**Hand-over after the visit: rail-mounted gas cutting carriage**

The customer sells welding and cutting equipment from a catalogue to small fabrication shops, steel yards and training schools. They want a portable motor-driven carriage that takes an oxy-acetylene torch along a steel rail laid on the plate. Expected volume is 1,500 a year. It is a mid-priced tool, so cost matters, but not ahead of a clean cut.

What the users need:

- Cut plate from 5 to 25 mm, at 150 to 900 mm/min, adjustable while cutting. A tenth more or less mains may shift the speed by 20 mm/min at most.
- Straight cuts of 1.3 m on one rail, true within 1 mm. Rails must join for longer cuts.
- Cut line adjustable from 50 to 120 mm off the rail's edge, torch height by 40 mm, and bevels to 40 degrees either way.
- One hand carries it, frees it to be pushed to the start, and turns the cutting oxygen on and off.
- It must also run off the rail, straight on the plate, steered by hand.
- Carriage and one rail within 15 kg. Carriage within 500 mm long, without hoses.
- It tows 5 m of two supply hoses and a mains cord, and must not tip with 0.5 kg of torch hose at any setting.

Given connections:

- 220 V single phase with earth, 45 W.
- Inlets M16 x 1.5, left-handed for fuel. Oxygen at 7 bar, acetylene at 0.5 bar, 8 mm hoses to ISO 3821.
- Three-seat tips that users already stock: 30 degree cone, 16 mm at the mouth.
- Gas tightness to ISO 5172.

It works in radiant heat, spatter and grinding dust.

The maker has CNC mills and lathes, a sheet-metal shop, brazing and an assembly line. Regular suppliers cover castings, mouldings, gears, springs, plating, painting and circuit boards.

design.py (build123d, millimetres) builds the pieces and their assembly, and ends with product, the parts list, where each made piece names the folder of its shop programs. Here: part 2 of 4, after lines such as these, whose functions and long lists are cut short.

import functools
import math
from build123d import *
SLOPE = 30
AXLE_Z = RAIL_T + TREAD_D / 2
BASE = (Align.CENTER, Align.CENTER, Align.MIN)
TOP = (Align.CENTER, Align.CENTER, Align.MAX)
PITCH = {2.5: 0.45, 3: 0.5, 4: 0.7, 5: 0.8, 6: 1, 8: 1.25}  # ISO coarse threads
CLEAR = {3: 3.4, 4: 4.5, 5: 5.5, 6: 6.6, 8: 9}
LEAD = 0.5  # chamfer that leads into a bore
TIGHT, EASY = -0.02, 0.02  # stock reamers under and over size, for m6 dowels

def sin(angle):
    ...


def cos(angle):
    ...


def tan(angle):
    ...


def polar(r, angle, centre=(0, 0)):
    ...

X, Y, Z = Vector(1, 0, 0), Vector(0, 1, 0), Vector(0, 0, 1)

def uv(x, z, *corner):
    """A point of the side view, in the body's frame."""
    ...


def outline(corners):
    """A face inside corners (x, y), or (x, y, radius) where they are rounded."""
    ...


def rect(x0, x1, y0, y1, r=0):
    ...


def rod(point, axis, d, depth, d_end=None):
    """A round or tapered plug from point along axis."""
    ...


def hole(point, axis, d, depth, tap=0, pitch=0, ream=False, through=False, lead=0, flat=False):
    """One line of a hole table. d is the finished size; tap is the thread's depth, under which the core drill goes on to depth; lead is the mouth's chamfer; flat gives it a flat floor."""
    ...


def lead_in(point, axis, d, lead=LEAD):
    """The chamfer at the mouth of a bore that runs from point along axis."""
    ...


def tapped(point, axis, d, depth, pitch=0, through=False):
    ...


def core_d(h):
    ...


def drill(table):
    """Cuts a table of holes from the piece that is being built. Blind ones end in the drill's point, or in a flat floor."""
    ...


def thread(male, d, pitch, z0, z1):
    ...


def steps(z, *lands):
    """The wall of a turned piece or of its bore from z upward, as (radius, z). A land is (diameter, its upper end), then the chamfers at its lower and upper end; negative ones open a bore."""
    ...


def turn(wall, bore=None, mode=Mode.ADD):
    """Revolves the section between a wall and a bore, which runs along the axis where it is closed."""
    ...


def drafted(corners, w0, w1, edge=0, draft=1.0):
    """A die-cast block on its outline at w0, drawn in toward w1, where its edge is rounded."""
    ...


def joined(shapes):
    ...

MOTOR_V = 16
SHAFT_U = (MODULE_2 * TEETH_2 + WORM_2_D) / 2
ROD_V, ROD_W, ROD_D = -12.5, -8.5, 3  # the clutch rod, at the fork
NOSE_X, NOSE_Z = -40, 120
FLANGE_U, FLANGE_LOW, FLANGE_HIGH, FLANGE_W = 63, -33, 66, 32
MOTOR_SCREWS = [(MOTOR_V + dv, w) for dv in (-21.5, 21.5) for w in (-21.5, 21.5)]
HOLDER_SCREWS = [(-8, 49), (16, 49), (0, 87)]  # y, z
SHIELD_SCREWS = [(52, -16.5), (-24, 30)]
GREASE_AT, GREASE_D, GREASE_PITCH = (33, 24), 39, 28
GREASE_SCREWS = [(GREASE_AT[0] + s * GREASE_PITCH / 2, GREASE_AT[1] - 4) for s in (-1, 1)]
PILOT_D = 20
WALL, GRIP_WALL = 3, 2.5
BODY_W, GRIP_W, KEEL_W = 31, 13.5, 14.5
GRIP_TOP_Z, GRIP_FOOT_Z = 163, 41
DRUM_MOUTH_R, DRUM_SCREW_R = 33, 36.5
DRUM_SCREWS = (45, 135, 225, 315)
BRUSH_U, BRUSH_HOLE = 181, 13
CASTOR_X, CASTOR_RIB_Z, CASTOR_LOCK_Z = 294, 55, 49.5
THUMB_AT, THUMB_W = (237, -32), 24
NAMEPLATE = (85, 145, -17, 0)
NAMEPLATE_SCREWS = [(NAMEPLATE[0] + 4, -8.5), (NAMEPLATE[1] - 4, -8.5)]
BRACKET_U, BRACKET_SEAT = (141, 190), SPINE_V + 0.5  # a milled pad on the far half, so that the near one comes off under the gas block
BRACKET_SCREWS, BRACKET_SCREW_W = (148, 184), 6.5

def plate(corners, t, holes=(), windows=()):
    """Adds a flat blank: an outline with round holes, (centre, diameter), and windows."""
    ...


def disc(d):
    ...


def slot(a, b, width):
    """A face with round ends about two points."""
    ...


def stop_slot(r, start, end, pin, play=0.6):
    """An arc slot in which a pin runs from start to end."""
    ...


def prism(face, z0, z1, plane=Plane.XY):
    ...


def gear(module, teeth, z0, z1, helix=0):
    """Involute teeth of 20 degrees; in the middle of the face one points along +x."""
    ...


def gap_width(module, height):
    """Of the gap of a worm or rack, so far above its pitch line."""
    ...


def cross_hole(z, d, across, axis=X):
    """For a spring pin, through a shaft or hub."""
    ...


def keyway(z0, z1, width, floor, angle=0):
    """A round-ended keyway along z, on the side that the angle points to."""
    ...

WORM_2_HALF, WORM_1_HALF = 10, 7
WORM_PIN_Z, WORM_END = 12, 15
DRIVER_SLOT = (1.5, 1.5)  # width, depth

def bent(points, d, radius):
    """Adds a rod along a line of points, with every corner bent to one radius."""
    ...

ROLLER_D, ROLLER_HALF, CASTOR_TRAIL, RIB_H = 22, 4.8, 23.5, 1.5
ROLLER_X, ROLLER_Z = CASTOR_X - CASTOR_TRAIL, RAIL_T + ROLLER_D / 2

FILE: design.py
ROLLER = [*steps(-ROLLER_HALF, (ROLLER_D, -RIB_H - 0.35, 0.5)), (ROLLER_D / 2 + RIB_H, -0.35), (ROLLER_D / 2 + RIB_H, 0.35), *steps(RIB_H + 0.35, (ROLLER_D, ROLLER_HALF, 0, 0.5))]
ROLLER_BORE = steps(-ROLLER_HALF, (5, ROLLER_HALF, -0.3, -0.3))
CASTOR_HALF, CASTOR_GAP, CASTOR_TOP, CASTOR_THROAT = 8, 5, 28, -9
CASTOR_FORK = [(-34, 7, 9), (9, 7, 5), (9, CASTOR_TOP, 1.5), (-34, CASTOR_TOP, 11)]
CASTOR_FORK_HOLES = [hole((-CASTOR_TRAIL, ROLLER_Z, CASTOR_HALF), -Z, 5, 2 * CASTOR_HALF, ream=True, through=True), hole((0, CASTOR_TOP, 0), -Y, 8, 14, ream=True, lead=LEAD)]
CASTOR_SLOT = rect(-45, CASTOR_THROAT, -CASTOR_GAP, CASTOR_GAP, 3.2)


def make_castor_roller():
    with BuildPart() as roller:
        turn(ROLLER, ROLLER_BORE)
    return roller.part


def make_castor_fork():
    with BuildPart() as fork:
        add(prism(CASTOR_FORK, -CASTOR_HALF, CASTOR_HALF))
        add(prism(CASTOR_SLOT, -CASTOR_TOP - 1, 0, Plane.XZ), mode=Mode.SUBTRACT)
        drill(CASTOR_FORK_HOLES)
    return fork.part


ROLLER_CLIP = 2 * CASTOR_HALF + 0.1
ROLLER_PIN = steps(-2, (8, 0, 1), (4.96, ROLLER_CLIP), (4, ROLLER_CLIP + 0.8), (4.96, ROLLER_CLIP + 2, 0, 0.3))  # groove to DIN 6799 4


def make_roller_pin():
    with BuildPart() as pin:
        turn(ROLLER_PIN)
    return pin.part


SOCKET_LOW, SOCKET_TOP = GRIP_FOOT_Z - 2.5, CASTOR_RIB_Z + 5
CASTOR_SOCKET = steps(SOCKET_LOW, (18, GRIP_FOOT_Z, 0.5), (14, CASTOR_LOCK_Z - 4.5), (16, CASTOR_LOCK_Z + 4.5), (14, CASTOR_RIB_Z + 3.3), (16, SOCKET_TOP, 0, 0.3))
CASTOR_SOCKET_BORE = steps(SOCKET_LOW, (8, SOCKET_TOP, -0.5, -0.3))
CASTOR_SOCKET_HOLES = [tapped((0, -8, CASTOR_LOCK_Z), Y, 4, 5, through=True)]
CASTOR_STEM = steps(CASTOR_TOP - 12, (8.03, CASTOR_TOP, 0.5), (14, SOCKET_LOW, 0.3, 0.3), (7.96, SOCKET_TOP + 0.1), (6, SOCKET_TOP + 0.9), (7.96, SOCKET_TOP + 2.5, 0, 0.5))  # knurled at its foot; groove to DIN 6799 6


def make_castor_socket():
    with BuildPart() as socket:
        turn(CASTOR_SOCKET, CASTOR_SOCKET_BORE)
        drill(CASTOR_SOCKET_HOLES)
    return socket.part


def make_castor_stem():
    with BuildPart() as stem:
        turn(CASTOR_STEM)
    return stem.part


# ================================================================ shields, covers and controls
SHIELD_T, SHIELD_GAP, SHIELD_V, SHIELD_U, SHIELD_LIP = 1, 3, 39, 69, 9
SHIELD_X, SHIELD_Z, ARCH_R, ARCH_MOUTH = -42, 6.5, 33, 22
SHIELD_HOLES = [(p, CLEAR[4]) for p in SHIELD_SCREWS]
SHIELD_HEEL = (SHIELD_Z - AXLE_Z - (SHIELD_U - 4) * sin(SLOPE)) / cos(SLOPE)


def shield_blank(rear):
    """The flat of a shield as far back as u = rear, with the arch for the wheel."""
    front = (SHIELD_X + SHIELD_V * sin(SLOPE)) / cos(SLOPE)
    heel = [(SHIELD_U - 4, SHIELD_HEEL), (rear, SHIELD_HEEL)] if rear > SHIELD_U - 4 else [(rear, SHIELD_HEEL, 2)]
    blank = outline([*heel, (rear, SHIELD_V), (front, SHIELD_V, 5), uv(SHIELD_X, SHIELD_Z, 8)])
    return blank.cut(disc(2 * ARCH_R), outline([uv(*c[:2]) for c in rect(-ARCH_MOUTH, ARCH_MOUTH, 0, 20)])).face()


def make_inner_shield():
    with BuildPart() as shield:
        plate(shield_blank(SHIELD_U - 4), SHIELD_T, SHIELD_HOLES)
    return shield.part


def make_outer_shield():
    root = SHIELD_U - 2 * SHIELD_T
    lip = [(root, SHIELD_T), (SHIELD_U, SHIELD_T, 2 * SHIELD_T), (SHIELD_U, SHIELD_T - SHIELD_LIP), (SHIELD_U - SHIELD_T, SHIELD_T - SHIELD_LIP), (SHIELD_U - SHIELD_T, 0, SHIELD_T), (root, 0)]
    with BuildPart() as shield:
        plate(shield_blank(root), SHIELD_T, SHIELD_HOLES)
        add(prism(lip, -SHIELD_V, -SHIELD_HEEL, Plane.XZ))
    return shield.part


SPACER, SPACER_BORE = steps(0, (8, SHIELD_GAP, 0.2, 0.2)), steps(0, (4.3, SHIELD_GAP))


def make_shield_spacer():
    with BuildPart() as spacer:
        turn(SPACER, SPACER_BORE)
    return spacer.part


GREASE_T = 2
GREASE_HOLES = [((u - GREASE_AT[0], v - GREASE_AT[1]), CLEAR[3]) for u, v in GREASE_SCREWS]


def make_grease_cover():
    with BuildPart() as cover:
        plate(disc(GREASE_D), GREASE_T, GREASE_HOLES)
    return cover.part


NAMEPLATE_T = 0.8
NAMEPLATE_HOLES = [(p, 2.8) for p in NAMEPLATE_SCREWS]


def make_nameplate():
    with BuildPart() as nameplate:
        plate(rect(*NAMEPLATE, 1), NAMEPLATE_T, NAMEPLATE_HOLES)
    return nameplate.part


PANEL_D, PANEL_T, STANDOFF_L, STANDOFF_R = 82, 2, 12, 25
PANEL_SCREWS = [polar(DRUM_SCREW_R, a) for a in DRUM_SCREWS]
STANDOFFS = [polar(STANDOFF_R, 90 + 120 * k) for k in range(3)]
PANEL_EARTH = (-15, 0)
PANEL_HOLES = [((0, 0), 7.3), ((7.8, 0), 3), (PANEL_EARTH, CLEAR[4]), *[(p, CLEAR[3]) for p in PANEL_SCREWS + STANDOFFS]]  # 16 mm potentiometer: bush and tab
BOARD_D, BOARD_T = 62, 1.6
BOARD_HOLES = [((x, -y), 3.2) for x, y in STANDOFFS]
BOARD_PADS = [(x, 25) for x in (-4.8, 0, 4.8)]  # the potentiometer's slow end, wiper and fast end
HEADER_AT, HEADER_PITCH, POLES = (12.5, -17.8), 5.08, ("neutral", "minus", "plus", "switched", "fused", "live")  # its first pin; the others follow along y


def make_control_plate():
    with BuildPart() as panel:
        plate(disc(PANEL_D), PANEL_T, PANEL_HOLES)
    return panel.part


def make_speed_board():
    with BuildPart() as board:
        plate(disc(BOARD_D), BOARD_T, BOARD_HOLES)
    return board.part


DIAL_D, DIAL_BACK, DIAL_WEB, DIAL_RIM, DIAL_HUB_D, DIAL_SKIRT_D = 74, 5.5, 10, 17, 16, 67
DIAL = steps(DIAL_BACK, (DIAL_D, DIAL_RIM, 1, 0.5), (DIAL_HUB_D, DIAL_RIM + 3, 0, 0.5))
DIAL_BORE = steps(DIAL_BACK, (8, DIAL_WEB), (6.02, DIAL_RIM + 3, 0, -0.3))
DIAL_SCREW_Z, NOTCH_W, NOTCH_Z = 14, 8, 11
DIAL_HOLES = [tapped((0, DIAL_HUB_D / 2, DIAL_SCREW_Z), -Y, 3, 6, through=True)]
DIAL_SWING = 140  # each way; a screw's head in a groove stops the dial 10 degrees before the potentiometer would
DIAL_GROOVE, DIAL_GROOVE_DEPTH = stop_slot(STANDOFF_R, 90 - DIAL_SWING, 90 + DIAL_SWING, 5.5, 1), 3
DIAL_TICKS, TICK_W, TICK_DEPTH = [270 + DIAL_SWING * k / 5 for k in range(-5, 6)], 1, 0.4


def make_dial():
    with BuildPart() as dial:
        turn(DIAL, DIAL_BORE)
        turn(steps(DIAL_WEB, (DIAL_SKIRT_D, DIAL_RIM)), steps(DIAL_WEB, (DIAL_HUB_D, DIAL_RIM)), mode=Mode.SUBTRACT)
        with Locations((0, DIAL_D / 2 - 2, NOTCH_Z)):
            Box(NOTCH_W, 8, 7, align=BASE, mode=Mode.SUBTRACT)
        with Locations(*[Location((*polar(DIAL_D / 2 - 2, a), DIAL_RIM - TICK_DEPTH), a) for a in DIAL_TICKS]):
            Box(6, TICK_W, 1, align=BASE, mode=Mode.SUBTRACT)
        add(prism(DIAL_GROOVE, DIAL_BACK, DIAL_BACK + DIAL_GROOVE_DEPTH), mode=Mode.SUBTRACT)
        drill(DIAL_HOLES)
    return dial.part


# ================================================================ cross slide
BAR_X, BAR_Z, BAR_D = -66, 69, 16
BAR_Y, CROSS_RANGE = (-94, 104), (-70, 30)
RACK_MODULE, PINION_TEETH, PINION_Y = 0.8, 17, 22
RACK_LINE = BAR_D / 2 - RACK_MODULE
PINION_R = RACK_MODULE * PINION_TEETH / 2
PINION_X = BAR_X + RACK_LINE + PINION_R
RACK_GAPS = [PINION_Y + k * math.pi * RACK_MODULE for k in range(-14, 31)]
DOG_D, DOG_KEYWAY = 4, (4.06, 5.8)  # ISO 4028 M6; width and floor of the keyway, one flank of which the torch's weight keeps on the dog
KEY_TIP, KEY_WALL = 6, 15  # from the bar's axis to the key screw's tip, and to the face under its nut
ARM_SCREW_Y = -60
CROSS_BAR = steps(BAR_Y[0], (BAR_D - 0.04, BAR_Y[1], 1, 1))
BAR_KEYWAY = (-CROSS_RANGE[1] - DOG_KEYWAY[0] / 2, -CROSS_RANGE[0] + DOG_KEYWAY[0] / 2, *DOG_KEYWAY, 180)
CROSS_BAR_HOLES = [tapped((0, -BAR_D / 2, ARM_SCREW_Y), Y, 5, BAR_D + 0.3, through=True)]


def make_cross_bar():
    low, high = -1.25 * RACK_MODULE, 1.1 * RACK_MODULE
    gap = prism([(RACK_LINE + h, s * gap_width(RACK_MODULE, h) / 2) for h, s in ((low, -1), (high, -1), (high, 1), (low, 1))], -7, 7, Plane.XZ)
    with BuildPart() as bar:
        turn(CROSS_BAR)
        with Locations(*[(0, 0, z) for z in RACK_GAPS]):
            add(gap, mode=Mode.SUBTRACT)
        add(keyway(*BAR_KEYWAY), mode=Mode.SUBTRACT)
        drill(CROSS_BAR_HOLES)
    return bar.part


# the holder lies on the side view, about the bar: x back, y up, z toward the torch
HOLDER_BACK, HOLDER_FRONT, HOLDER_TOP, HORN_TOP, HORN_FRONT = NOSE_X - BAR_X, -KEY_WALL, 27, 49, -31
HOLDER_Z, HORN_Z = (-34, 16), -10
HOLDER_SEAT = HOLDER_BACK - 8
HOLDER = [(HOLDER_BACK, -27, 1), (HOLDER_BACK, HOLDER_TOP, 1), (-2, HOLDER_TOP, 6), (HOLDER_FRONT, 10, 12), (HOLDER_FRONT, -12, 12), (12, -27, 6)]
HORN = [*HOLDER[:2], (-2, HOLDER_TOP, 9), (-11, HORN_TOP, 2), (HORN_FRONT, HORN_TOP, 3), (HORN_FRONT, 22, 8), (HOLDER_FRONT, 4, 9), (HOLDER_FRONT, -12, 12), HOLDER[-1]]
RADIUS_ROD_X, RADIUS_ROD_D, RADIUS_SOCKET, RADIUS_SCREW_Z = -86, 12, 22, 108
PINION_SEAT, PINION_POCKET = (PINION_X - BAR_X, HOLDER_TOP, -PINION_Y), 35
HOLDER_TOP_HOLES = [hole((RADIUS_ROD_X - BAR_X, HORN_TOP, -PINION_Y), -Y, RADIUS_ROD_D + 0.1, RADIUS_SOCKET)]
HOLDER_BOLT_HOLES = [hole((HOLDER_SEAT, z - BAR_Z, -y), X, CLEAR[5], 8, through=True) for y, z in HOLDER_SCREWS]
HOLDER_FRONT_HOLES = [tapped((HOLDER_FRONT, 0, 0), X, 6, 8, through=True), tapped((HORN_FRONT, RADIUS_SCREW_Z - BAR_Z, -PINION_Y), X, 5, 6, through=True)]
HOLDER_BORE = [hole((0, 0, HOLDER_Z[1]), -Z, BAR_D, HOLDER_Z[1] - HOLDER_Z[0], ream=True, through=True, lead=LEAD)]
HOLDER_HOLES = HOLDER_BORE + HOLDER_TOP_HOLES + HOLDER_BOLT_HOLES + HOLDER_FRONT_HOLES


def make_bar_holder():
    with BuildPart() as holder:
        add(prism(HOLDER, HORN_Z, HOLDER_Z[1]))
        add(prism(HORN, HOLDER_Z[0], HORN_Z))
        add([rod(PINION_SEAT, -Y, 16, PINION_POCKET), lead_in(PINION_SEAT, -Y, 16)], mode=Mode.SUBTRACT)
        add([rod(h["at"], -X, 10, 40) for h in HOLDER_BOLT_HOLES], mode=Mode.SUBTRACT)
        drill(HOLDER_HOLES)
    return holder.part


WAVE_GAP = 0.6  # working height of the wave washers, 8 x 14 x 0.15
PINION_FACE, BUSH_LOW, BUSH_TOP = 6, 7, 63
HANDLE_Z = BUSH_TOP + WAVE_GAP
HANDLE_PIN, HANDLE_HUB_D, HANDLE_HUB_L, HANDLE_EAR, HANDLE_EAR_R = 4, 14, 11, (11, 16), 4.5
PINION_HOLES = [cross_hole(HANDLE_Z + HANDLE_PIN, 2.5, 8)]
PINION_BUSH = steps(BUSH_LOW, (16.04, HOLDER_TOP, 0.6), (18, BUSH_TOP, 0, 1))  # the spigot is knurled
PINION_BUSH_BORE = steps(BUSH_LOW, (8, BUSH_TOP, -0.5, -0.3))


def pinion_blank(d):
    return steps(-PINION_FACE, (d, PINION_FACE), (11.4, BUSH_LOW), (7.96, HANDLE_Z + HANDLE_HUB_L - 2, 0, 0.5))


def make_pinion():
    with BuildPart() as pinion:
        turn(pinion_blank(11.4))
        add(gear(RACK_MODULE, PINION_TEETH, -PINION_FACE, PINION_FACE))
        drill(PINION_HOLES)
    return pinion.part


def make_pinion_bush():
    with BuildPart() as bush:
        turn(PINION_BUSH, PINION_BUSH_BORE)
    return bush.part


HANDLE_HOLES = [hole((0, 0, 0), Y, 8, HANDLE_HUB_L, ream=True, through=True), hole((0, HANDLE_PIN, HANDLE_HUB_D / 2), -Z, 2.5, HANDLE_HUB_D + 0.3, through=True)]


def handle_casting():
    x, y = HANDLE_EAR
    ear = [(3, 1, 1.5), (10, 4, 6), (x + 6, y + 3, HANDLE_EAR_R), (x - 3, y + 7, HANDLE_EAR_R), (3, HANDLE_HUB_L - 4, 1.5)]
    ears = [drafted([(s * a, b, r) for a, b, r in ear], 0, w, 0.8, 5) for s in (-1, 1) for w in (-2, 2)]
    hub = [(0, 0), (HANDLE_HUB_D / 2, 0), (HANDLE_HUB_D / 2, HANDLE_HUB_L - 0.2, 1.5), (0, HANDLE_HUB_L)]
    return joined([Solid.revolve(outline(hub), 360, Axis.Y), *ears])


def make_wing_handle():
    with BuildPart() as handle:
        add(handle_casting())
        drill(HANDLE_HOLES)
    return handle.part


RADIUS_ROD_Z = BAR_Z + HORN_TOP - RADIUS_SOCKET
RADIUS_ROD, RADIUS_BEND = [(0, 0, 0), (0, 0, 167 - RADIUS_ROD_Z), (0, -113 - PINION_Y, 167 - RADIUS_ROD_Z)], 18


def make_radius_rod():
    with BuildPart() as radius_rod:
        bent(RADIUS_ROD, RADIUS_ROD_D, RADIUS_BEND)
        chamfer([radius_rod.edges().sort_by(Axis.Z)[0], radius_rod.edges().sort_by(Axis.Y)[0]], 0.8)
    return radius_rod.part


# ================================================================ lift and bevel
TORCH_X, TORCH_Y, PIVOT_Z = -5, -110, 25
ARM_SIZE, ARM_L, ARM_R = 24, 70, 1  # its front wall is 3 thicker, to give the gib screw its thread
LIFT_RANGE, BEVEL_RANGE, TORCH_RANGE = (-5, 20), 45, 40  # the bevel goes both ways
BEVEL_REACH = -40  # bevels are cut with the cross slide this far out, or more
RAM_D = 16
# A gib screw bears with its whole face on a flat of the ram. Set to a light drag and locked, it leaves the torch no side play
GIB_Z, GIB_FLAT, GIB_D, GIB_FACE_D, GIB_END = 65, 5.8, 12, 10.5, KEY_WALL + 6
GIB = steps(GIB_FLAT, (GIB_FACE_D, RAM_D / 2 + 0.3, 0.3), (GIB_D, GIB_END, (GIB_D - GIB_FACE_D) / 2, 0.7))
GIB_THREAD = thread(True, GIB_D, 1, RAM_D / 2 + 0.3, GIB_END)
ARM_HOLES = [hole((0, ARM_L - ARM_SIZE / 2, 0), -Y, BAR_D, ARM_L - ARM_SIZE / 2 + TORCH_Y - BAR_Y[0] + 1, ream=True, lead=LEAD), hole((0, 0, ARM_SIZE / 2), -Z, RAM_D, ARM_SIZE, ream=True, through=True),
             hole((0, ARM_SCREW_Y - TORCH_Y, ARM_SIZE / 2), -Z, CLEAR[5], 5, through=True), tapped((-KEY_WALL, 0, GIB_Z - BAR_Z), X, GIB_D, 10, 1, through=True)]
CAP_SOCKET = hole((0, 0, ARM_SIZE / 2), -Z, 20, 8, tap=6, pitch=1)


def make_torch_arm():
    with BuildPart() as arm:
        add(prism(rect(-KEY_WALL, ARM_SIZE / 2, -ARM_SIZE / 2, ARM_SIZE / 2, ARM_R), ARM_SIZE / 2 - ARM_L, ARM_SIZE / 2, Plane.XZ))
        drill(ARM_HOLES)
        turn(steps(ARM_SIZE / 2 - CAP_SOCKET["depth"], (core_d(CAP_SOCKET), ARM_SIZE / 2 - CAP_SOCKET["tap"]), (CAP_SOCKET["d"], ARM_SIZE / 2)), mode=Mode.SUBTRACT)
    return arm.part


RAM_HEAD_D, RAM_FLAT, RAM_TOP, RAM_HEAD = 30, 12.5, 77.5, (11, BAR_Z - ARM_SIZE / 2 - LIFT_RANGE[1])
PIVOT_D, STOP_R, STOP_D, STOP_IN, STOP_OUT = 12, 9.5, 4, 11, 5
RAM = steps(RAM_HEAD[0], (RAM_HEAD_D, RAM_HEAD[1], 2.5, 1), (RAM_D - 0.04, RAM_TOP, 0, 0.6))
RAM_WAY = (RAM_HEAD[1] + 1, GIB_Z - LIFT_RANGE[0] + GIB_FACE_D / 2)  # the flat; its upper end stops the ram on the gib
RAM_NUT = tapped((0, 0, RAM_TOP), -Z, 8, 37)
RAM_PIVOT = hole((-RAM_FLAT, 0, PIVOT_Z), X, PIVOT_D, 2 * RAM_FLAT, ream=True, through=True, lead=LEAD)
RAM_STOP = hole((RAM_FLAT, 0, PIVOT_Z - STOP_R), -X, STOP_D + TIGHT, STOP_IN + 0.5, ream=True)
RAM_LOCK_X, RAM_SPOT_D, RAM_SPOT_DEPTH = 6, 6, 3
RAM_SPOT = hole((RAM_LOCK_X, -RAM_HEAD_D / 2, PIVOT_Z), Y, RAM_SPOT_D, RAM_SPOT_DEPTH, flat=True)  # a spot face on the round head, under the wing screw
RAM_LOCK = hole(RAM_SPOT["at"] + Y * RAM_SPOT_DEPTH, Y, 5, 10, tap=7, through=True)
RAM_HOLES = [RAM_NUT, RAM_PIVOT, RAM_STOP, RAM_SPOT, RAM_LOCK]


def flats(across, z0, z1, count=2, facing=0, reach=20):
    """Mills flats on a turned piece; the first faces so many degrees from +x."""
    for k in range(count):
        add(Rot(0, 0, facing + 360 * k / count) * prism(rect(across / 2, reach, -reach, reach), z0, z1), mode=Mode.SUBTRACT)


def make_gib_screw():
    with BuildPart() as gib:
        turn(GIB)
        with Locations((0, 0, GIB_END)):
            Box(GIB_D + 2, *DRIVER_SLOT, align=TOP, mode=Mode.SUBTRACT)
    return gib.part


def make_lift_ram():
    with BuildPart() as ram:
        turn(RAM)
        flats(2 * RAM_FLAT, *RAM_HEAD)
        add(prism(rect(-RAM_D, -GIB_FLAT, -RAM_D, RAM_D), *RAM_WAY), mode=Mode.SUBTRACT)
        drill(RAM_HOLES)
    return ram.part


ARM_TOP, CAP_ROOF, CAP_TOP, CAP_HEX = BAR_Z + ARM_SIZE / 2, 100, 104, 22
CAP = steps(ARM_TOP - 5, (20, ARM_TOP - 1.6, 0.6), (18.6, ARM_TOP), (CAP_HEX / cos(30), CAP_TOP, 1.5, 3))
CAP_BORE = [*steps(ARM_TOP - 5, (RAM_D + 0.2, CAP_ROOF, -0.3)), (4.5, CAP_ROOF), *steps(CAP_ROOF + 0.3, (8, CAP_TOP, 0, -0.3))]
CAP_THREAD = thread(True, 20, 1, ARM_TOP - 5, ARM_TOP - 1.6)


def make_lift_cap():
    with BuildPart() as cap:
        turn(CAP, CAP_BORE)
        add(hexagon(CAP_HEX, CAP[0][1], CAP_TOP), mode=Mode.INTERSECT)
    return cap.part


KNOB_D, KNOB_Z, KNOB_SQUARE = 42, (115, 126), (6, 116)
SCREW_TIP = 62
LIFT_SCREW = steps(SCREW_TIP, (8, CAP_ROOF - 4.5, 0.8), (6.2, CAP_ROOF - 2), (12, CAP_ROOF, 0.3, 0.3), (7.96, KNOB_Z[1] - 0.3, 0, 0.3))
LIFT_THREAD = thread(True, 8, PITCH[8], SCREW_TIP, CAP_ROOF - 4.5)
LIFT_SCREW_HOLES = [tapped((0, 0, KNOB_Z[1] - 0.3), -Z, 4, 8.5)]
LIFT_KNOB = steps(CAP_TOP + WAVE_GAP, (15, KNOB_Z[0], 0.3), (KNOB_D, KNOB_Z[1], 1, 1))
SCALLOPS, SCALLOP_R, SCALLOP_DEPTH = 8, 12, 1.5


def make_lift_screw():
    with BuildPart() as screw:
        turn(LIFT_SCREW)
        flats(KNOB_SQUARE[0] - 0.05, KNOB_SQUARE[1], KNOB_Z[1], 4)
        drill(LIFT_SCREW_HOLES)
    return screw.part


def lift_knob_bore(d):
    return steps(CAP_TOP + WAVE_GAP, (8, KNOB_SQUARE[1], -0.3), (d, KNOB_Z[1]))


def make_lift_knob():
    with BuildPart() as knob:
        turn(LIFT_KNOB, lift_knob_bore(KNOB_SQUARE[0] - 1))
        with Locations((0, 0, KNOB_SQUARE[1])):
            Box(KNOB_SQUARE[0], KNOB_SQUARE[0], 11, align=BASE, mode=Mode.SUBTRACT)
        with Locations((0, 0, KNOB_Z[0])), PolarLocations(KNOB_D / 2 + SCALLOP_R - SCALLOP_DEPTH, SCALLOPS):
            Cylinder(SCALLOP_R, 12, align=BASE, mode=Mode.SUBTRACT)
    return knob.part


PIVOT_SHOULDER, PIVOT_SPIGOT = 2 * RAM_FLAT + 0.1, (10, 14)
PIVOT_PIN = steps(-4, (22, 0, 0.8), (PIVOT_D - 0.04, PIVOT_SHOULDER), (PIVOT_SPIGOT[0] + 0.03, PIVOT_SHOULDER + PIVOT_SPIGOT[1], 0, 0.6))  # the spigot is knurled
BEVEL_TICKS = range(90 - BEVEL_RANGE, 91 + BEVEL_RANGE, 15)


def make_pivot_pin():
    with BuildPart() as pin:
        turn(PIVOT_PIN)
        for a in BEVEL_TICKS:
            add(prism(slot(polar(7, a), polar(12, a), TICK_W), -4, -4 + TICK_DEPTH), mode=Mode.SUBTRACT)
    return pin.part


# the clamp lies on the side view, about the crossing of pivot and torch
TORCH_D, CLAMP_D, CLAMP_Y, NECK_D = 28, 35, (13, 63), 20
CLAMP_FACE, CLAMP_ELBOW = BAR_X - RAM_FLAT + PIVOT_SHOULDER - TORCH_X, -12.4
LUG_AT, LUG_D, LUG_HALF, SLIT_W = (49, 21.5), 13, 10, 1.5
CLAMP_PIN_HOLE = hole((CLAMP_FACE, 0, 0), X, PIVOT_SPIGOT[0], PIVOT_SPIGOT[1] + 2, ream=True, lead=LEAD)
CLAMP_LUG_HOLES = [hole((LUG_HALF, *LUG_AT), -X, CLEAR[6], LUG_HALF, through=True), tapped((0, *LUG_AT), -X, 6, LUG_HALF, through=True)]
STOP_SLOT, STOP_SLOT_DEPTH = stop_slot(STOP_R, 180 - BEVEL_RANGE, 180 + BEVEL_RANGE, STOP_D, 0.3), STOP_OUT + 0.5


def clamp_casting(stock=0):
    """The outside of the casting; stock is what it carries on the pivot's face."""
    ring = [(0, CLAMP_Y[0]), (CLAMP_D / 2, CLAMP_Y[0], 2), (CLAMP_D / 2, CLAMP_Y[1], 1.5), (0, CLAMP_Y[1])]
    neck = [(CLAMP_FACE - stock, 0), (CLAMP_FACE - stock, 13), (CLAMP_FACE + 9, 13, 3), (CLAMP_FACE + 13, NECK_D / 2, 4), (CLAMP_ELBOW, NECK_D / 2, 4), (CLAMP_ELBOW, 0)]
    web = prism([(-30, 0), (CLAMP_ELBOW - 0.5, 0), (CLAMP_ELBOW - 0.5, 30), (-16, 30), (-19, 11, 6), (-30, 8)], -7, 7)
    lug = prism([(LUG_AT[0] - LUG_D / 2, 10), (LUG_AT[0] + LUG_D / 2, 10), *[(LUG_AT[0] + s * LUG_D / 2, LUG_AT[1] + LUG_D / 2, LUG_D / 2) for s in (1, -1)]], -LUG_HALF, LUG_HALF, Plane.YZ)
    return joined([Solid.revolve(outline(ring), 360, Axis.Y), Solid.revolve(outline(neck), 360, Axis.X), web, lug])


def make_torch_clamp():
    with BuildPart() as clamp:
        add(clamp_casting())
        add([rod((0, CLAMP_Y[0], 0), Y, TORCH_D, CLAMP_Y[1]), lead_in((0, CLAMP_Y[1], 0), -Y, TORCH_D)], mode=Mode.SUBTRACT)
        add(prism(rect(-SLIT_W / 2, SLIT_W / 2, CLAMP_Y[0] - 1, CLAMP_Y[1] + 1), 0, 30), mode=Mode.SUBTRACT)
        add(prism(STOP_SLOT, CLAMP_FACE, CLAMP_FACE + STOP_SLOT_DEPTH, Plane.YZ), mode=Mode.SUBTRACT)
        drill([CLAMP_PIN_HOLE, *CLAMP_LUG_HOLES])
    return clamp.part


# ================================================================ torch
HEAD_Z, JOINT_Z, SHOULDER_Z, TORCH_TOP, TORCH_TOP_D = 40, 72, PIVOT_Z + CLAMP_Y[1], 116, 36
FUEL_ANGLE, CUTTING_ANGLE, PREHEAT_ANGLE = -10, 110, 230
UNION_R, UNION_SHANK, SOCKET_DEPTH, TORCH_BAND = 10.4, 10, 5, (110, 111.1)
SEAT_Z, SEAT_D, SEAT_ANGLE = (50, 64), 16, 15  # 30 degree three-seat cone
FUEL_GROOVE, PREHEAT_GROOVE = (53, 55, 20.4), (58.5, 60.5, 14.6)  # from, to, diameter
# Each gas goes from barrel to head in a tube of its own, brazed into a socket at both ends.
# The chamber round the tubes is vented: a bad joint leaks to the air, where the test finds it, and never into another gas
TUBE_D, TUBE_BORE, TUBE_LAP, TUBE_R, CHAMBER_TOP = 5, 4, 4, 8.5, JOINT_Z + 6
TUBES = [polar(TUBE_R, FUEL_ANGLE), (0, 0), polar(TUBE_R, PREHEAT_ANGLE)]
THROAT_D = 9
THROAT_Z = SEAT_Z[0] + (SEAT_D - THROAT_D) / 2 / tan(SEAT_ANGLE)


def seat_r(z):
    return SEAT_D / 2 - (z - SEAT_Z[0]) * tan(SEAT_ANGLE)


def seat_groove(z0, z1, d):
    return [(seat_r(z0), z0), (d / 2, z0), (d / 2, z1), (seat_r(z1), z1)]


def torch_head_bore(mouth):
    """mouth: the diameter at which the nut's thread is drawn or bored."""
    return [*steps(HEAD_Z, (mouth, SEAT_Z[0] - 3, mouth / 2 - 10.4), (20.6, SEAT_Z[0])), (seat_r(SEAT_Z[0]), SEAT_Z[0]), *seat_groove(*FUEL_GROOVE), *seat_groove(*PREHEAT_GROOVE),
            *steps(THROAT_Z, (THROAT_D, SEAT_Z[1] + 1), (TUBE_BORE, JOINT_Z))]


TORCH_HEAD = steps(HEAD_Z, (TORCH_D - 0.05, JOINT_Z - 2, 1), (24.94, JOINT_Z, 0, 0.3))
TORCH_HEAD_THREAD = thread(False, 20, 1.5, HEAD_Z, SEAT_Z[0] - 3)
HEAD_FLATS = (24, 57, 67)  # for a second spanner when the tip is changed
TUBE_FLOOR = JOINT_Z - TUBE_LAP  # the tubes stand on the flat floors of their sockets, where the passages to the grooves begin
TORCH_HEAD_HOLES = [*[hole((*p, JOINT_Z), -Z, TUBE_D + 0.1, TUBE_LAP, flat=True) for p in TUBES],
                    *[hole((*polar(r, a), TUBE_FLOOR), -Z, 2.5, TUBE_FLOOR - groove[0] - 1) for r, a, groove in ((9.7, FUEL_ANGLE, FUEL_GROOVE), (7.5, PREHEAT_ANGLE, PREHEAT_GROOVE))]]
TORCH_BARREL = steps(JOINT_Z - 2, (TORCH_D - 0.05, SHOULDER_Z), (TORCH_TOP_D, TORCH_BAND[0], 1), (TORCH_TOP_D - 1, TORCH_BAND[1]), (TORCH_TOP_D, TORCH_TOP, 0, 1))
TORCH_BARREL_BORE = [*steps(JOINT_Z - 2, (25, JOINT_Z, -0.3), (23.5, CHAMBER_TOP)), (0, CHAMBER_TOP), (0, TORCH_TOP)]
TORCH_ANGLES = (FUEL_ANGLE, CUTTING_ANGLE, PREHEAT_ANGLE)
PASSAGE_DEPTH = (TORCH_TOP - CHAMBER_TOP) / 2 + 1  # fuel and preheat passages are drilled from both ends
TORCH_SOCKETS = [*[hole((*p, TORCH_TOP), -Z, TUBE_BORE, PASSAGE_DEPTH) for p in TUBES[::2]], *[hole((*polar(UNION_R, a), TORCH_TOP), -Z, UNION_SHANK, SOCKET_DEPTH + 0.5) for a in TORCH_ANGLES]]
CROSSING_Z = 86  # where the cutting oxygen's slanting passage meets the axis
SLANT = Vector(*polar(UNION_R + 2, CUTTING_ANGLE), TORCH_TOP - CROSSING_Z)
TORCH_PASSAGES = [*[hole((*p, CHAMBER_TOP), Z, TUBE_D + 0.1, TUBE_LAP + 0.3) for p in TUBES], hole((0, 0, CHAMBER_TOP), Z, TUBE_BORE, CROSSING_Z + 2 - CHAMBER_TOP),
                  *[hole((*p, CHAMBER_TOP), Z, TUBE_BORE, PASSAGE_DEPTH) for p in TUBES[::2]]]
TORCH_SIDE_HOLES = [hole(SLANT + Z * CROSSING_Z, -SLANT, TUBE_BORE - 0.5, SLANT.length), hole((0, -TORCH_D / 2, JOINT_Z + 3), Y, 2, 3, through=True)]  # the vent opens into the clamp's slit


def make_torch_head():
    with BuildPart() as head:
        turn(TORCH_HEAD, torch_head_bore(20))
        flats(*HEAD_FLATS, facing=90)
        drill(TORCH_HEAD_HOLES)
    return head.part


def make_torch_barrel():
    with BuildPart() as barrel:
        turn(TORCH_BARREL, TORCH_BARREL_BORE)
        drill([*TORCH_SOCKETS, *TORCH_PASSAGES, *TORCH_SIDE_HOLES])
    return barrel.part


def make_gas_tube():
    with BuildPart() as tube:
        turn(*[steps(TUBE_FLOOR, (d, CHAMBER_TOP + TUBE_LAP)) for d in (TUBE_D, TUBE_BORE)])
    return tube.part


NUT_Z, NUT_HEX, TIP_COLLAR, TIP_D, TIP_Z = 31, (19, 38), 46.5, 13, 6
TIP_NUT = steps(NUT_Z, (22, NUT_HEX[1], 1.5), (17.8, NUT_HEX[1] + 2.7), (20, TIP_COLLAR, 0, 0.9))
TIP_NUT_BORE = steps(NUT_Z, (TIP_D + 0.5, TIP_COLLAR, -0.3, -0.3))
TIP_NUT_THREAD = thread(True, 20, 1.5, NUT_HEX[1] + 2.7, TIP_COLLAR)


def make_tip_nut():
    with BuildPart() as nut:
        turn(TIP_NUT, TIP_NUT_BORE)
        flats(NUT_HEX[0], NUT_Z, NUT_HEX[1], 6)
    return nut.part


# Hose unions with a 60 degree cone, and a hexagon to hold against the nut's spanner: shank, thread, pitch, height, bore, mouth of the cone
UNION, LONG_UNION, INLET = (UNION_SHANK, 12, 1, 21, 4, 8.5), (UNION_SHANK, 12, 1, 35, 4, 8.5), (14, 16, 1.5, 17, 6, 11)
UNION_THREAD_L, UNION_HEX = 9, {12: 13, 16: 17}


def union_wall(shank, d, pitch, height, bore, mouth, fuel=False):
    """A fuel union has a left-hand thread, and a groove in its hexagon that says so."""
    corners, top = UNION_HEX[d] / cos(30), height - UNION_THREAD_L - 2 * pitch
    collar = [(corners, top / 2 - 0.4, 0.5), (d + 0.6, top / 2 + 0.4), (corners, top, 0, 1)] if fuel else [(corners, top, 0.5, 1)]
    return steps(-SOCKET_DEPTH, (shank - 0.06, 0, 0.4), *collar, (d - 1.5 * pitch, height - UNION_THREAD_L), (d, height, 0, 0.7 * pitch))


def union_bore(shank, d, pitch, height, bore, mouth):
    return [(bore / 2, -SOCKET_DEPTH), (bore / 2, height - (mouth - bore) / 2 / tan(30)), (mouth / 2, height)]


def union_thread(shank, d, pitch, height, bore, mouth):
    return thread(True, d, pitch, height - UNION_THREAD_L, height)


def union(size, fuel=False):
    with BuildPart() as nipple:
        turn(union_wall(*size, fuel), union_bore(*size))
        add(hexagon(UNION_HEX[size[1]], -SOCKET_DEPTH, size[3]), mode=Mode.INTERSECT)
    return nipple.part


def make_oxygen_union():
    return union(UNION)


def make_fuel_union():
    return union(UNION, True)


def make_long_union():
    return union(LONG_UNION)


def make_oxygen_inlet():
    return union(INLET)


def make_fuel_inlet():
    return union(INLET, True)


# ================================================================ gas distributor
# It lies on the body's side view
HUB = (153, 77)
INLET_ANGLE, OUTLET_ANGLE, PORT_FACE, BLOCK_HALF, BLOCK_BACK = 108, 72, 28, 27, 16
INLET_W, VALVE_V, VALVE_SPLAY, VALVE_FACE = 12, 13, 25, 19
VALVE_ROOT = VALVE_V / tan(INLET_ANGLE)
OUTLET_W = INLET_W - 2 * VALVE_ROOT * tan(VALVE_SPLAY)

INLET_WAY, OUTLET_WAY = Vector(polar(1, INLET_ANGLE)), Vector(polar(1, OUTLET_ANGLE))
VALVE_WAYS = [Vector(cos(VALVE_SPLAY), 0, s * sin(VALVE_SPLAY)) for s in (1, -1)]
VALVE_SEATS = [Vector(VALVE_ROOT, VALVE_V, s * INLET_W) + axis * VALVE_FACE for s, axis in zip((1, -1), VALVE_WAYS)]
INLET_SEATS = [INLET_WAY * PORT_FACE + Z * w for w in (INLET_W, -INLET_W)]  # fuel, oxygen
OUTLET_SEATS = [OUTLET_WAY * PORT_FACE + Z * w for w in (OUTLET_W, 0, -OUTLET_W)]  # fuel, cutting, preheat
GABLE = PORT_FACE / sin(INLET_ANGLE)
BLOCK = [(-11, -11, 10.5), (BLOCK_BACK, -11, 2), (BLOCK_BACK, GABLE - BLOCK_BACK / tan(OUTLET_ANGLE), 1), (0, GABLE, 1), (-17, GABLE - 17 / tan(OUTLET_ANGLE), 1), (-11, 5, 12)]
STOP_PIN_AT, PLUG_D, PLUG_SWING = (11, 135), 12, 45
GLAND = (14.4, 2)  # for a 12 x 1.5 O-ring, which goes in from the far side after the plug, so that no ring passes a port
CHAMBER_DEPTH, ORIFICE_D = 11, 3
PLUG_BORE = hole((0, 0, BLOCK_HALF), -Z, PLUG_D, 2 * BLOCK_HALF, ream=True, through=True, lead=0.8)
STOP_PIN_HOLE = hole((*polar(*STOP_PIN_AT), BLOCK_HALF), -Z, 3 + TIGHT, 7, ream=True)
BLOCK_SCREWS = [(-6, w) for w in (-7.5, 7.5)]  # v, w
BLOCK_BACK_HOLES = [hole((BLOCK_BACK, v, w), -X, 5, 9.5, tap=8.2) for v, w in BLOCK_SCREWS]
TO_VALVE = PORT_FACE - VALVE_V / sin(INLET_ANGLE) + 1
INLET_HOLES = [*[hole(p, -INLET_WAY, INLET[0], SOCKET_DEPTH + 0.3) for p in INLET_SEATS], *[hole(p, -INLET_WAY, 4, depth) for p, depth in zip(INLET_SEATS, (TO_VALVE, PORT_FACE - 4))]]
OUTLET_HOLES = [*[hole(p, -OUTLET_WAY, UNION[0], SOCKET_DEPTH + 0.3) for p in OUTLET_SEATS], *[hole(p, -OUTLET_WAY, 3.5, depth) for p, depth in zip(OUTLET_SEATS, (TO_VALVE - 2, PORT_FACE - 4, TO_VALVE - 2))]]
VALVE_HOLES = [[hole(p, -axis, 10, CHAMBER_DEPTH, tap=7.5, pitch=1), hole(p, -axis, ORIFICE_D, VALVE_FACE)] for p, axis in zip(VALVE_SEATS, VALVE_WAYS)]
BLOCK_HOLES = [PLUG_BORE, STOP_PIN_HOLE, *BLOCK_BACK_HOLES, *INLET_HOLES, *OUTLET_HOLES, *VALVE_HOLES[0], *VALVE_HOLES[1]]


def make_distributor():
    with BuildPart() as block:
        add(prism(BLOCK, -BLOCK_HALF, BLOCK_HALF))
        for seat, axis in zip(VALVE_SEATS, VALVE_WAYS):
            split(bisect_by=Plane(seat, z_dir=axis), keep=Keep.BOTTOM)
        drill(BLOCK_HOLES)
        add(rod((0, 0, -BLOCK_HALF), Z, *GLAND), mode=Mode.SUBTRACT)
    return block.part


def double_d(d, across):
    """A hole with flats that face +x and -x."""
    return disc(d).cut(*[outline(rect(s * across / 2, s * d, -d, d)) for s in (-1, 1)]).face()


# The block stands on a pedestal and is screwed to its lip.
BRACKET_HALF, BRACKET_FOOT, BRACKET_TOP = 13, BRACKET_SEAT + 3.5, HUB[1] + BLOCK[0][1]
LIP_U, LIP_TOP = (HUB[0] + BLOCK_BACK, HUB[0] + BLOCK_BACK + 5), HUB[1] - 0.5
BRACKET = [(BRACKET_U[0], BRACKET_SEAT), (BRACKET_U[1], BRACKET_SEAT), (BRACKET_U[1], BRACKET_FOOT), (LIP_U[1], BRACKET_FOOT), (LIP_U[1], LIP_TOP), (LIP_U[0], LIP_TOP), (LIP_U[0], BRACKET_TOP), (BRACKET_U[0], BRACKET_TOP)]
BRACKET_FOOT_HOLES = [hole((u, BRACKET_FOOT, -BRACKET_SCREW_W), -Y, 5.3, BRACKET_FOOT - BRACKET_SEAT, through=True) for u in BRACKET_SCREWS]
BRACKET_LIP_HOLES = [hole((LIP_U[1], HUB[1] + v, w), -X, CLEAR[5], LIP_U[1] - LIP_U[0], through=True) for v, w in BLOCK_SCREWS]
BRACKET_COUNTERBORE = 9.5


def make_bracket():
    with BuildPart() as bracket:
        add(prism(BRACKET, -BRACKET_HALF, BRACKET_HALF))
        add(rod(BRACKET_FOOT_HOLES[0]["at"], Y, BRACKET_COUNTERBORE, BRACKET_TOP - BRACKET_FOOT), mode=Mode.SUBTRACT)
        drill(BRACKET_FOOT_HOLES + BRACKET_LIP_HOLES)
    return bracket.part


NEEDLE_TURN = 360
BONNET_HEX, BONNET_SHOULDER, BONNET_TOP = (14, 1, 6), 6, 14  # its thread draws the hexagon down on a fibre ring
BONNET = steps(-6, (10, -0.8, 0.6), (8.6, BONNET_HEX[1]), (16, BONNET_HEX[2], 0, 1), (10, BONNET_TOP, 0, 0.5))
BONNET_THREADS = [thread(True, 10, 1, -6, -0.8), thread(False, 5, PITCH[5], BONNET_SHOULDER, BONNET_TOP)]


def bonnet_bore(d):
    return steps(-6, (6.5, BONNET_SHOULDER, -0.5), (d, BONNET_TOP))


def make_valve_bonnet():
    with BuildPart() as bonnet:
        turn(BONNET, bonnet_bore(5))
        flats(*BONNET_HEX, 6)
    return bonnet.part


NEEDLE_SEAT = -CHAMBER_DEPTH - (9 - ORIFICE_D) / 2 / tan(59) + PITCH[5]
NEEDLE_RING, NEEDLE_STOP, NEEDLE_KNOB, NEEDLE_PIN = 1.5, BONNET_SHOULDER - PITCH[5], 17, 19.5
NEEDLE = [(0.5, NEEDLE_SEAT - (ORIFICE_D / 2 - 0.5) / tan(30)), *steps(NEEDLE_SEAT + (2.25 - ORIFICE_D / 2) / tan(30), (4.5, -2), (6.44, NEEDLE_RING - 1, 0.3), (4.1, NEEDLE_RING + 1), (6.44, NEEDLE_STOP),
                                                                    (3.9, NEEDLE_STOP + 1.6), (5, NEEDLE_KNOB, 0, 0.52), (3.96, 28.5, 0, 0.3))]  # groove for a 4 x 1.5 O-ring
NEEDLE_THREAD = thread(True, 5, PITCH[5], NEEDLE_STOP + 1.6, NEEDLE_KNOB)
NEEDLE_HOLES = [cross_hole(NEEDLE_PIN, 1.5, 4)]
VALVE_KNOB_D, VALVE_KNOB_Z = 22, (22, 31)
VALVE_KNOB = steps(NEEDLE_KNOB, (9, VALVE_KNOB_Z[0], 0.3), (VALVE_KNOB_D, VALVE_KNOB_Z[1], 1, 1.5))
VALVE_KNOB_DISH, FLUTES, FLUTE_R, FLUTE_DEPTH = (13, 28), 8, 3.5, 1.2
VALVE_KNOB_BORE = steps(NEEDLE_KNOB, (4, VALVE_KNOB_DISH[1]), (VALVE_KNOB_DISH[0], VALVE_KNOB_Z[1]))
VALVE_KNOB_HOLES = [cross_hole(NEEDLE_PIN, 1.5, 9)]


def make_valve_needle():
    with BuildPart() as needle:
        turn(NEEDLE)
        drill(NEEDLE_HOLES)
    return needle.part


def make_valve_knob():
    with BuildPart() as knob:
        turn(VALVE_KNOB, VALVE_KNOB_BORE)
        with Locations((0, 0, VALVE_KNOB_Z[0])), PolarLocations(VALVE_KNOB_D / 2 + FLUTE_R - FLUTE_DEPTH, FLUTES):
            Cylinder(FLUTE_R, 10, align=BASE, mode=Mode.SUBTRACT)
        drill(VALVE_KNOB_HOLES)
    return knob.part


LEVER_W, LEVER_T, PLUG_RING, PLUG_TENON = 30.8, 2.5, 8, (8, 6.5)
# Oxygen stands round the plug's waist. An O-ring and the gas press a shoe onto the bore; turned shut, it covers the outlet.
WAIST_D, SHOE_W, SHOE_L, SHOE_BACK, SHOE_FLOOR, SHOE_ANGLE = 10, 6.5, 8, 1.9, 0.7, OUTLET_ANGLE + PLUG_SWING
SHOE = slot((0, (SHOE_W - SHOE_L) / 2), (0, (SHOE_L - SHOE_W) / 2), SHOE_W)
GLAND_WASHER = -BLOCK_HALF - 1
PLUG_CLIP = GLAND_WASHER - 1.15
PLUG = steps(PLUG_CLIP - 2.5, (PLUG_D - 0.03, PLUG_CLIP, 0.8), (9, GLAND_WASHER - 0.05), (PLUG_D - 0.03, -INLET_W - 2), (WAIST_D, PLUG_RING - 3),
             (PLUG_D - 0.03, PLUG_RING - 1), (9.6, PLUG_RING + 1), (PLUG_D - 0.03, BLOCK_HALF + 0.05), (16, LEVER_W, 0, 0.3), (PLUG_TENON[0], LEVER_W + LEVER_T - 0.2))  # grooves to DIN 6799 9 and for a 9 x 1.5 O-ring
SHOE_POCKET = (-SHOE_L / 2 - 0.1, SHOE_L / 2 + 0.1, SHOE_W + 0.2, SHOE_FLOOR, SHOE_ANGLE)
PLUG_HOLES = [tapped((0, 0, LEVER_W + LEVER_T - 0.2), -Z, 4, 8.5)]


def make_valve_plug():
    with BuildPart() as plug:
        turn(PLUG)
        add(keyway(*SHOE_POCKET), mode=Mode.SUBTRACT)
        flats(PLUG_TENON[1], LEVER_W, LEVER_W + LEVER_T)
        drill(PLUG_HOLES)
    return plug.part


def make_valve_shoe():
    with BuildPart() as shoe:
        Cylinder(PLUG_D / 2, SHOE_L + 2)
        add(prism(SHOE, SHOE_BACK, PLUG_D, Plane.YZ), mode=Mode.INTERSECT)
    return shoe.part


PLUG_EYE, THUMB_EYE = polar(15, 240), polar(19, 210)
PLUG_LEVER = [(8, -6, 7), (8, 8, 7), (-9, 15, 5), (-16, 7, 8), (-16, -4, 12), (-10, -19.5, 4), (-2, -17, 4)]
PLUG_LEVER_WINDOWS = [double_d(PLUG_TENON[0] + 0.2, PLUG_TENON[1] + 0.2), stop_slot(STOP_PIN_AT[0], STOP_PIN_AT[1], STOP_PIN_AT[1] + PLUG_SWING, 3)]
PLUG_LEVER_HOLES = [(PLUG_EYE, 3.25)]


def make_plug_lever():
    with BuildPart() as lever:
        plate(PLUG_LEVER, LEVER_T, PLUG_LEVER_HOLES, PLUG_LEVER_WINDOWS)
    return lever.part


THUMB_PIVOT_D, THUMB_PIVOT_L = 8, 10  # shoulder of an ISO 7379 screw
THUMB_T, THUMB_EDGE = THUMB_PIVOT_L - WAVE_GAP, 1.5
THUMB = [(6, -7, 6), (9, 8, 12), (16, 20, 12), (14, 36, 8), (-2, 29.5, 4), (-17, 37, 8), (-22, 18, 10), (-7, 4, 4), (-16, -18, 4), (-7.5, -23, 4)]  # upright, about its pivot
THUMB_HOLES = [hole((0, 0, THUMB_T), -Z, THUMB_PIVOT_D + 0.1, THUMB_T, through=True), hole((*polar(19, 210 + SLOPE), THUMB_T), -Z, 3.3, THUMB_T, through=True)]


def make_thumb_lever():
    with BuildPart() as lever:
        plate(THUMB, THUMB_T)
        fillet(lever.faces().sort_by(Axis.Z)[-1].edges(), THUMB_EDGE)
        drill(THUMB_HOLES)
    return lever.part


LINK_BEND, LINK_THREAD_L = 3.5, 4.5
LINK_W = LEVER_W + LEVER_T + LINK_BEND + 0.2
LINK_ENDS = (Vector(HUB) + Vector(PLUG_EYE), Vector(THUMB_AT) + Vector(THUMB_EYE))
LINK_SPAN = LINK_ENDS[1] - LINK_ENDS[0]
LINK_NUTS = (LEVER_W - 0.2, THUMB_W - 0.2)
LINK = [(0, 0, LINK_NUTS[0] - LINK_THREAD_L), (0, 0, LINK_W), (LINK_SPAN.length, 0, LINK_W), (LINK_SPAN.length, 0, LINK_NUTS[1] - LINK_THREAD_L)]
LINK_THREADS = [{"male": True, "d": 3, "pitch": PITCH[3], "from": p, "to": tuple(Vector(p) + Z * LINK_THREAD_L)} for p in (LINK[0], LINK[-1])]


def make_valve_link():
    with BuildPart() as link:
        bent(LINK, ROD_D, LINK_BEND)
    return link.part


# ================================================================ standard parts
CAP_HEADS = {3: (5.5, 2.5), 4: (7, 3), 5: (8.5, 4), 6: (10, 5), 8: (13, 6)}  # ISO 4762: head, socket
PAN_HEADS = {2.5: (5, 2.1), 3: (5.6, 2.4), 4: (8, 3.1), 5: (9.5, 3.7)}  # ISO 7045
WINGS = {4: (20, 10.5, 4.6, 8, 7, 2.3), 5: (26, 13, 6.5, 11, 9, 2.8), 6: (33, 17, 8, 13, 11, 3.3)}  # DIN 316: span, height, boss height, boss below and above, wing
E_CLIPS = {3.2: (7, 0.6), 4: (9, 0.7), 6: (12, 0.7), 9: (18.5, 1.1)}  # DIN 6799
BEARINGS = {608: (8, 12.5, 22, 7), 6001: (12, 17.1, 28, 8)}


def hexagon(across, z0, z1):
    return prism([polar(across / 2 / cos(30), 60 * k) for k in range(6)], z0, z1)


def make_cap_screw(d, length):
    head, socket = CAP_HEADS[d]
    with BuildPart() as screw:
        turn(steps(-length, (d, 0, 0.12 * d), (head, d, 0, 0.09 * d)))
        add(hexagon(socket, 0.45 * d, d), mode=Mode.SUBTRACT)
    return screw.part


def make_pan_screw(d, length):
    head, height = PAN_HEADS[d]
    with BuildPart() as screw:
        turn([*steps(-length, (d, 0, 0.12 * d)), (head / 2, 0), (head / 2, height, 0.58 * height)])
        with Locations((0, 0, height)), PolarLocations(0, 2, angular_range=180):
            Box(0.55 * head, 0.14 * head, 0.55 * height, align=TOP, mode=Mode.SUBTRACT)
    return screw.part


def make_set_screw(d, length, dog=0):
    with BuildPart() as screw:
        turn(steps(-length, *([(DOG_D, dog - length)] if dog else []), (d, 0, 0.12 * d)))
        add(hexagon(d / 2, -0.65 * d, 0), mode=Mode.SUBTRACT)
    return screw.part


def make_wing_screw(d, length):
    span, height, boss_h, below, above, wing = WINGS[d]
    lobe = 0.165 * span
    with BuildPart() as screw:
        turn([*steps(-length, (d, 0, 0.6 * PITCH[d])), (below / 2, 0), (above / 2, boss_h)])
        for s in (-1, 1):
            with BuildSketch(Plane.XZ):
                with Locations((s * (span / 2 - lobe), height - lobe)):
                    Circle(lobe)
                with Locations((s * above / 4, 0.55 * boss_h)):
                    Rectangle(above / 4, 0.7 * boss_h)
                make_hull()
            extrude(amount=wing / 2, both=True, taper=8)
    return screw.part


def make_shoulder_screw():
    top = THUMB_PIVOT_L + 5.5
    with BuildPart() as screw:
        turn(steps(-11, (6, -2.6, 0.6), (4.58, 0), (THUMB_PIVOT_D, THUMB_PIVOT_L - 2, 0.2), (7.52, THUMB_PIVOT_L), (13, top, 0, 0.5)))
        add(hexagon(4, top - 3.3, top), mode=Mode.SUBTRACT)
    return screw.part


def make_nut(d, across, height, collar=0):
    corner, bevel = across / 2 / cos(30) + 0.1, 0.055 * across
    with BuildPart() as nut:
        turn([(across / 2 - 0.1, 0), (corner, bevel), (corner, height - bevel), (across / 2 - 0.1, height), *(steps(height, (across - 0.3, collar, 0, 0.4)) if collar else [])], steps(0, (d, collar or height)))
        add(hexagon(across, 0, collar or height), mode=Mode.INTERSECT)
    return nut.part


def make_ring(bore, d, t):
    with BuildPart() as ring:
        turn(steps(0, (d, t)), steps(0, (bore, t)))
    return ring.part


def make_wave_washer(bore, d, t):
    rise = (WAVE_GAP - t) / 2
    rims = [Edge.make_spline([(*polar(r, a), rise * (1 + cos(3 * a))) for a in range(0, 360, 10)], periodic=True) for r in (bore / 2, d / 2)]
    with BuildPart() as washer:
        extrude(Face.make_surface_from_curves(*rims), amount=t, dir=(0, 0, 1))
    return washer.part


def make_o_ring(bore, cord):
    with BuildPart() as ring:
        Torus((bore + cord) / 2, cord / 2)
    return ring.part


def make_e_clip(groove):
    d, t = E_CLIPS[groove]
    with BuildPart() as clip:
        plate(disc(d), t, [((0, 0), groove)], [outline(rect(0, d, -0.42 * groove, 0.42 * groove))])
    return clip.part


def make_dowel(d, length):
    with BuildPart() as pin:
        turn(steps(0, (d, length, d / 10, d / 10)))
    return pin.part


def make_spring_pin(d, length):
    with BuildPart() as pin:
        turn(steps(-length, (d, 0, d / 10, d / 10)), steps(-length, (0.6 * d, 0)))
        add(prism(rect(-0.06 * d, 0.06 * d, -d, 0), -length, 0), mode=Mode.SUBTRACT)
    return pin.part


def make_key(size, length):
    with BuildPart() as key:
        with BuildSketch():
            SlotOverall(length, size)
        extrude(amount=size)
        chamfer(key.edges().filter_by(Plane.XY), 0.2)
    return key.part


def make_inner_ring(size):
    bore, shoulder, _, width = BEARINGS[size]
    return make_ring(bore, shoulder, width)


def make_outer_ring(size):
    _, shoulder, d, width = BEARINGS[size]
    with BuildPart() as ring:
        turn(steps(0, (d, width, 0.3, 0.3)), steps(0, (shoulder + 0.1, width)))
    return ring.part


def make_shaft_seal():
    with BuildPart() as seal:
        revolve(Plane.XZ * outline([(10.65, 0), (11, 0.7), (11, 6.3), (10.65, 7), (9.8, 7), (9.6, 6.65), (9.6, 2), (8.1, 2), (7.75, 2.9), (8.8, 4.2), (8.8, 5), (8.5, 6.2), (8.1, 6.65), (7.6, 6.65), (6, 5), (7.4, 2), (7.55, 0)]), Axis.Z)
    return seal.part


def make_standoff():
    return make_nut(3, 5.5, STANDOFF_L)


# ================================================================ bought units
MOTOR_D, MOTOR_L, MOTOR_FLANGE, MOTOR_SHAFT = 50, 131, (54, 4), 6
MOTOR_TAB_V, MOTOR_TABS = -16, [(-8, 4.8), (-3, 2.8)]  # from the shaft; w and width of each tab, which key the plug
MOTOR_PLUG_L = 10
MOTOR_NOSE = SHAFT_U - WORM_1_HALF - FLANGE_U


def motor_tabs(t=0.8):
    return [prism(rect(MOTOR_TAB_V - width / 2, MOTOR_TAB_V + width / 2, w - t / 2, w + t / 2), MOTOR_L, MOTOR_L + 6) for w, width in MOTOR_TABS]


def make_motor_plug():
    with BuildPart() as plug:
        add(prism(rect(MOTOR_TAB_V - 4, MOTOR_TAB_V + 4, MOTOR_TABS[0][0] - 2.5, MOTOR_TABS[1][0] + 2.5, 1), MOTOR_L, MOTOR_L + MOTOR_PLUG_L))
        add(motor_tabs(0.76), mode=Mode.SUBTRACT)  # its contacts spring onto the tabs
    return plug.part


def make_motor():
    with BuildPart() as motor:
        plate(rect(*[s * MOTOR_FLANGE[0] / 2 for s in (-1, 1)] * 2, 6), MOTOR_FLANGE[1], [((v - MOTOR_V, w), CLEAR[4]) for v, w in MOTOR_SCREWS])
        turn(steps(-3, (PILOT_D - 0.04, 0, 0.4), (MOTOR_D, MOTOR_L, 0, 2), (20, MOTOR_L + 3, 0, 1)))
        add(rod((0, -BODY_W + 1.5, BRUSH_U - FLANGE_U), Y, 11, 2 * BODY_W - 3))
        with Locations(*[(0, s * (BODY_W - 1.5), BRUSH_U - FLANGE_U) for s in (-1, 1)]):
            Box(9, 2, 1.2, mode=Mode.SUBTRACT)
        add(motor_tabs())
        turn(steps(-3, (MOTOR_SHAFT + 0.06, 12), (35, MOTOR_L - 6), (MOTOR_SHAFT + 0.06, MOTOR_L + 1.05)), mode=Mode.SUBTRACT)
    return motor.part


def make_rotor():
    with BuildPart() as rotor:
        turn(steps(MOTOR_NOSE, (MOTOR_SHAFT, 12.05, 0.4), (9, 18), (28, 28, 3), (34, 92), (28, 104, 0, 3), (18, MOTOR_L - 6.05), (MOTOR_SHAFT, MOTOR_L + 1)))
        drill([cross_hole(SHAFT_U + WORM_PIN_Z - FLANGE_U, 1.5, MOTOR_SHAFT, Y)])
    return rotor.part


POT_LUGS = [(x, -17, -3.55) for x in (-5, 0, 5)]


def make_potentiometer():
    with BuildPart() as pot:
        turn(steps(-8.5, (16.5, 0, 0.6), (7, 7, 0, 0.3)))
        add(prism(rect(-7, 7, -12.5, 0), -3.3, -1.9))
        add([prism(rect(x - 1.1, x + 1.1, -17.5, 0), z - 0.25, z + 0.25) for x, _, z in POT_LUGS])
        add(prism(rect(7.35, 8.25, -1.2, 1.2), -0.5, 1.5))
        add(rod((0, 0, -1.5), Z, 6.12, 9), mode=Mode.SUBTRACT)
    return pot.part


def make_potentiometer_shaft():
    with BuildPart() as shaft:
        turn(steps(-1.4, (6, 20, 0, 0.5)))
        add(prism(rect(-4, 4, 1.5, 4), 10, 20), mode=Mode.SUBTRACT)
    return shaft.part


def make_potentiometer_nut():
    with BuildPart() as nut:
        add(rod((0, 0, PANEL_T), Z, 11.6, 0.5))
        add(hexagon(10, PANEL_T + 0.5, PANEL_T + 2.5))
        add(rod((0, 0, PANEL_T), Z, 7.06, 3), mode=Mode.SUBTRACT)
    return nut.part


TOGGLE_Z, TOGGLE_PIVOT, TOGGLE_THROW = GRIP_TOP_Z - GRIP_WALL - 0.35, 6.9, 12.5
TOGGLE_LUGS = [[(x, y, -14) for x in (-4.7, 0, 4.7)] for y in (-4.8, 0, 4.8)]  # supply pole, then the two that reverse


def make_toggle():
    with BuildPart() as toggle:
        Box(13.2, 17, 10, align=TOP)
        add([prism(rect(x - 0.4, x + 0.4, y - 1, y + 1), z, -10) for pole in TOGGLE_LUGS for x, y, z in pole])
        turn(steps(0, (6, 9, 0, 0.3)))
        with Locations((0, 0, TOGGLE_PIVOT)):
            Sphere(2.05, mode=Mode.SUBTRACT)
        add(rod((0, 0, TOGGLE_PIVOT), Z, 3, 2.2, 3.9), mode=Mode.SUBTRACT)
    return toggle.part


def make_toggle_lever():
    with BuildPart() as lever:
        with Locations((0, 0, TOGGLE_PIVOT)):
            Sphere(2)
        add(rod((0, 0, TOGGLE_PIVOT), Z, 2.2, 12, 3))
    return lever.part


def make_toggle_cap():
    with BuildPart() as cap:
        turn([(2.5, 14), (4.5, 17, 2), (4.5, 22, 3)])
        add(rod((0, 0, TOGGLE_PIVOT), Z, 2.2, 12, 3), mode=Mode.SUBTRACT)
    return cap.part


SOCKET_CUPS = [(*polar(4, a), -14) for a in (0, 240, 120)]  # live, neutral, earth
PLUG_L = 44
SOCKET_SHOULDER, SOCKET_WASHER_T = -GRIP_WALL - 0.28, 0.8  # the shoulder bears on the wall from inside
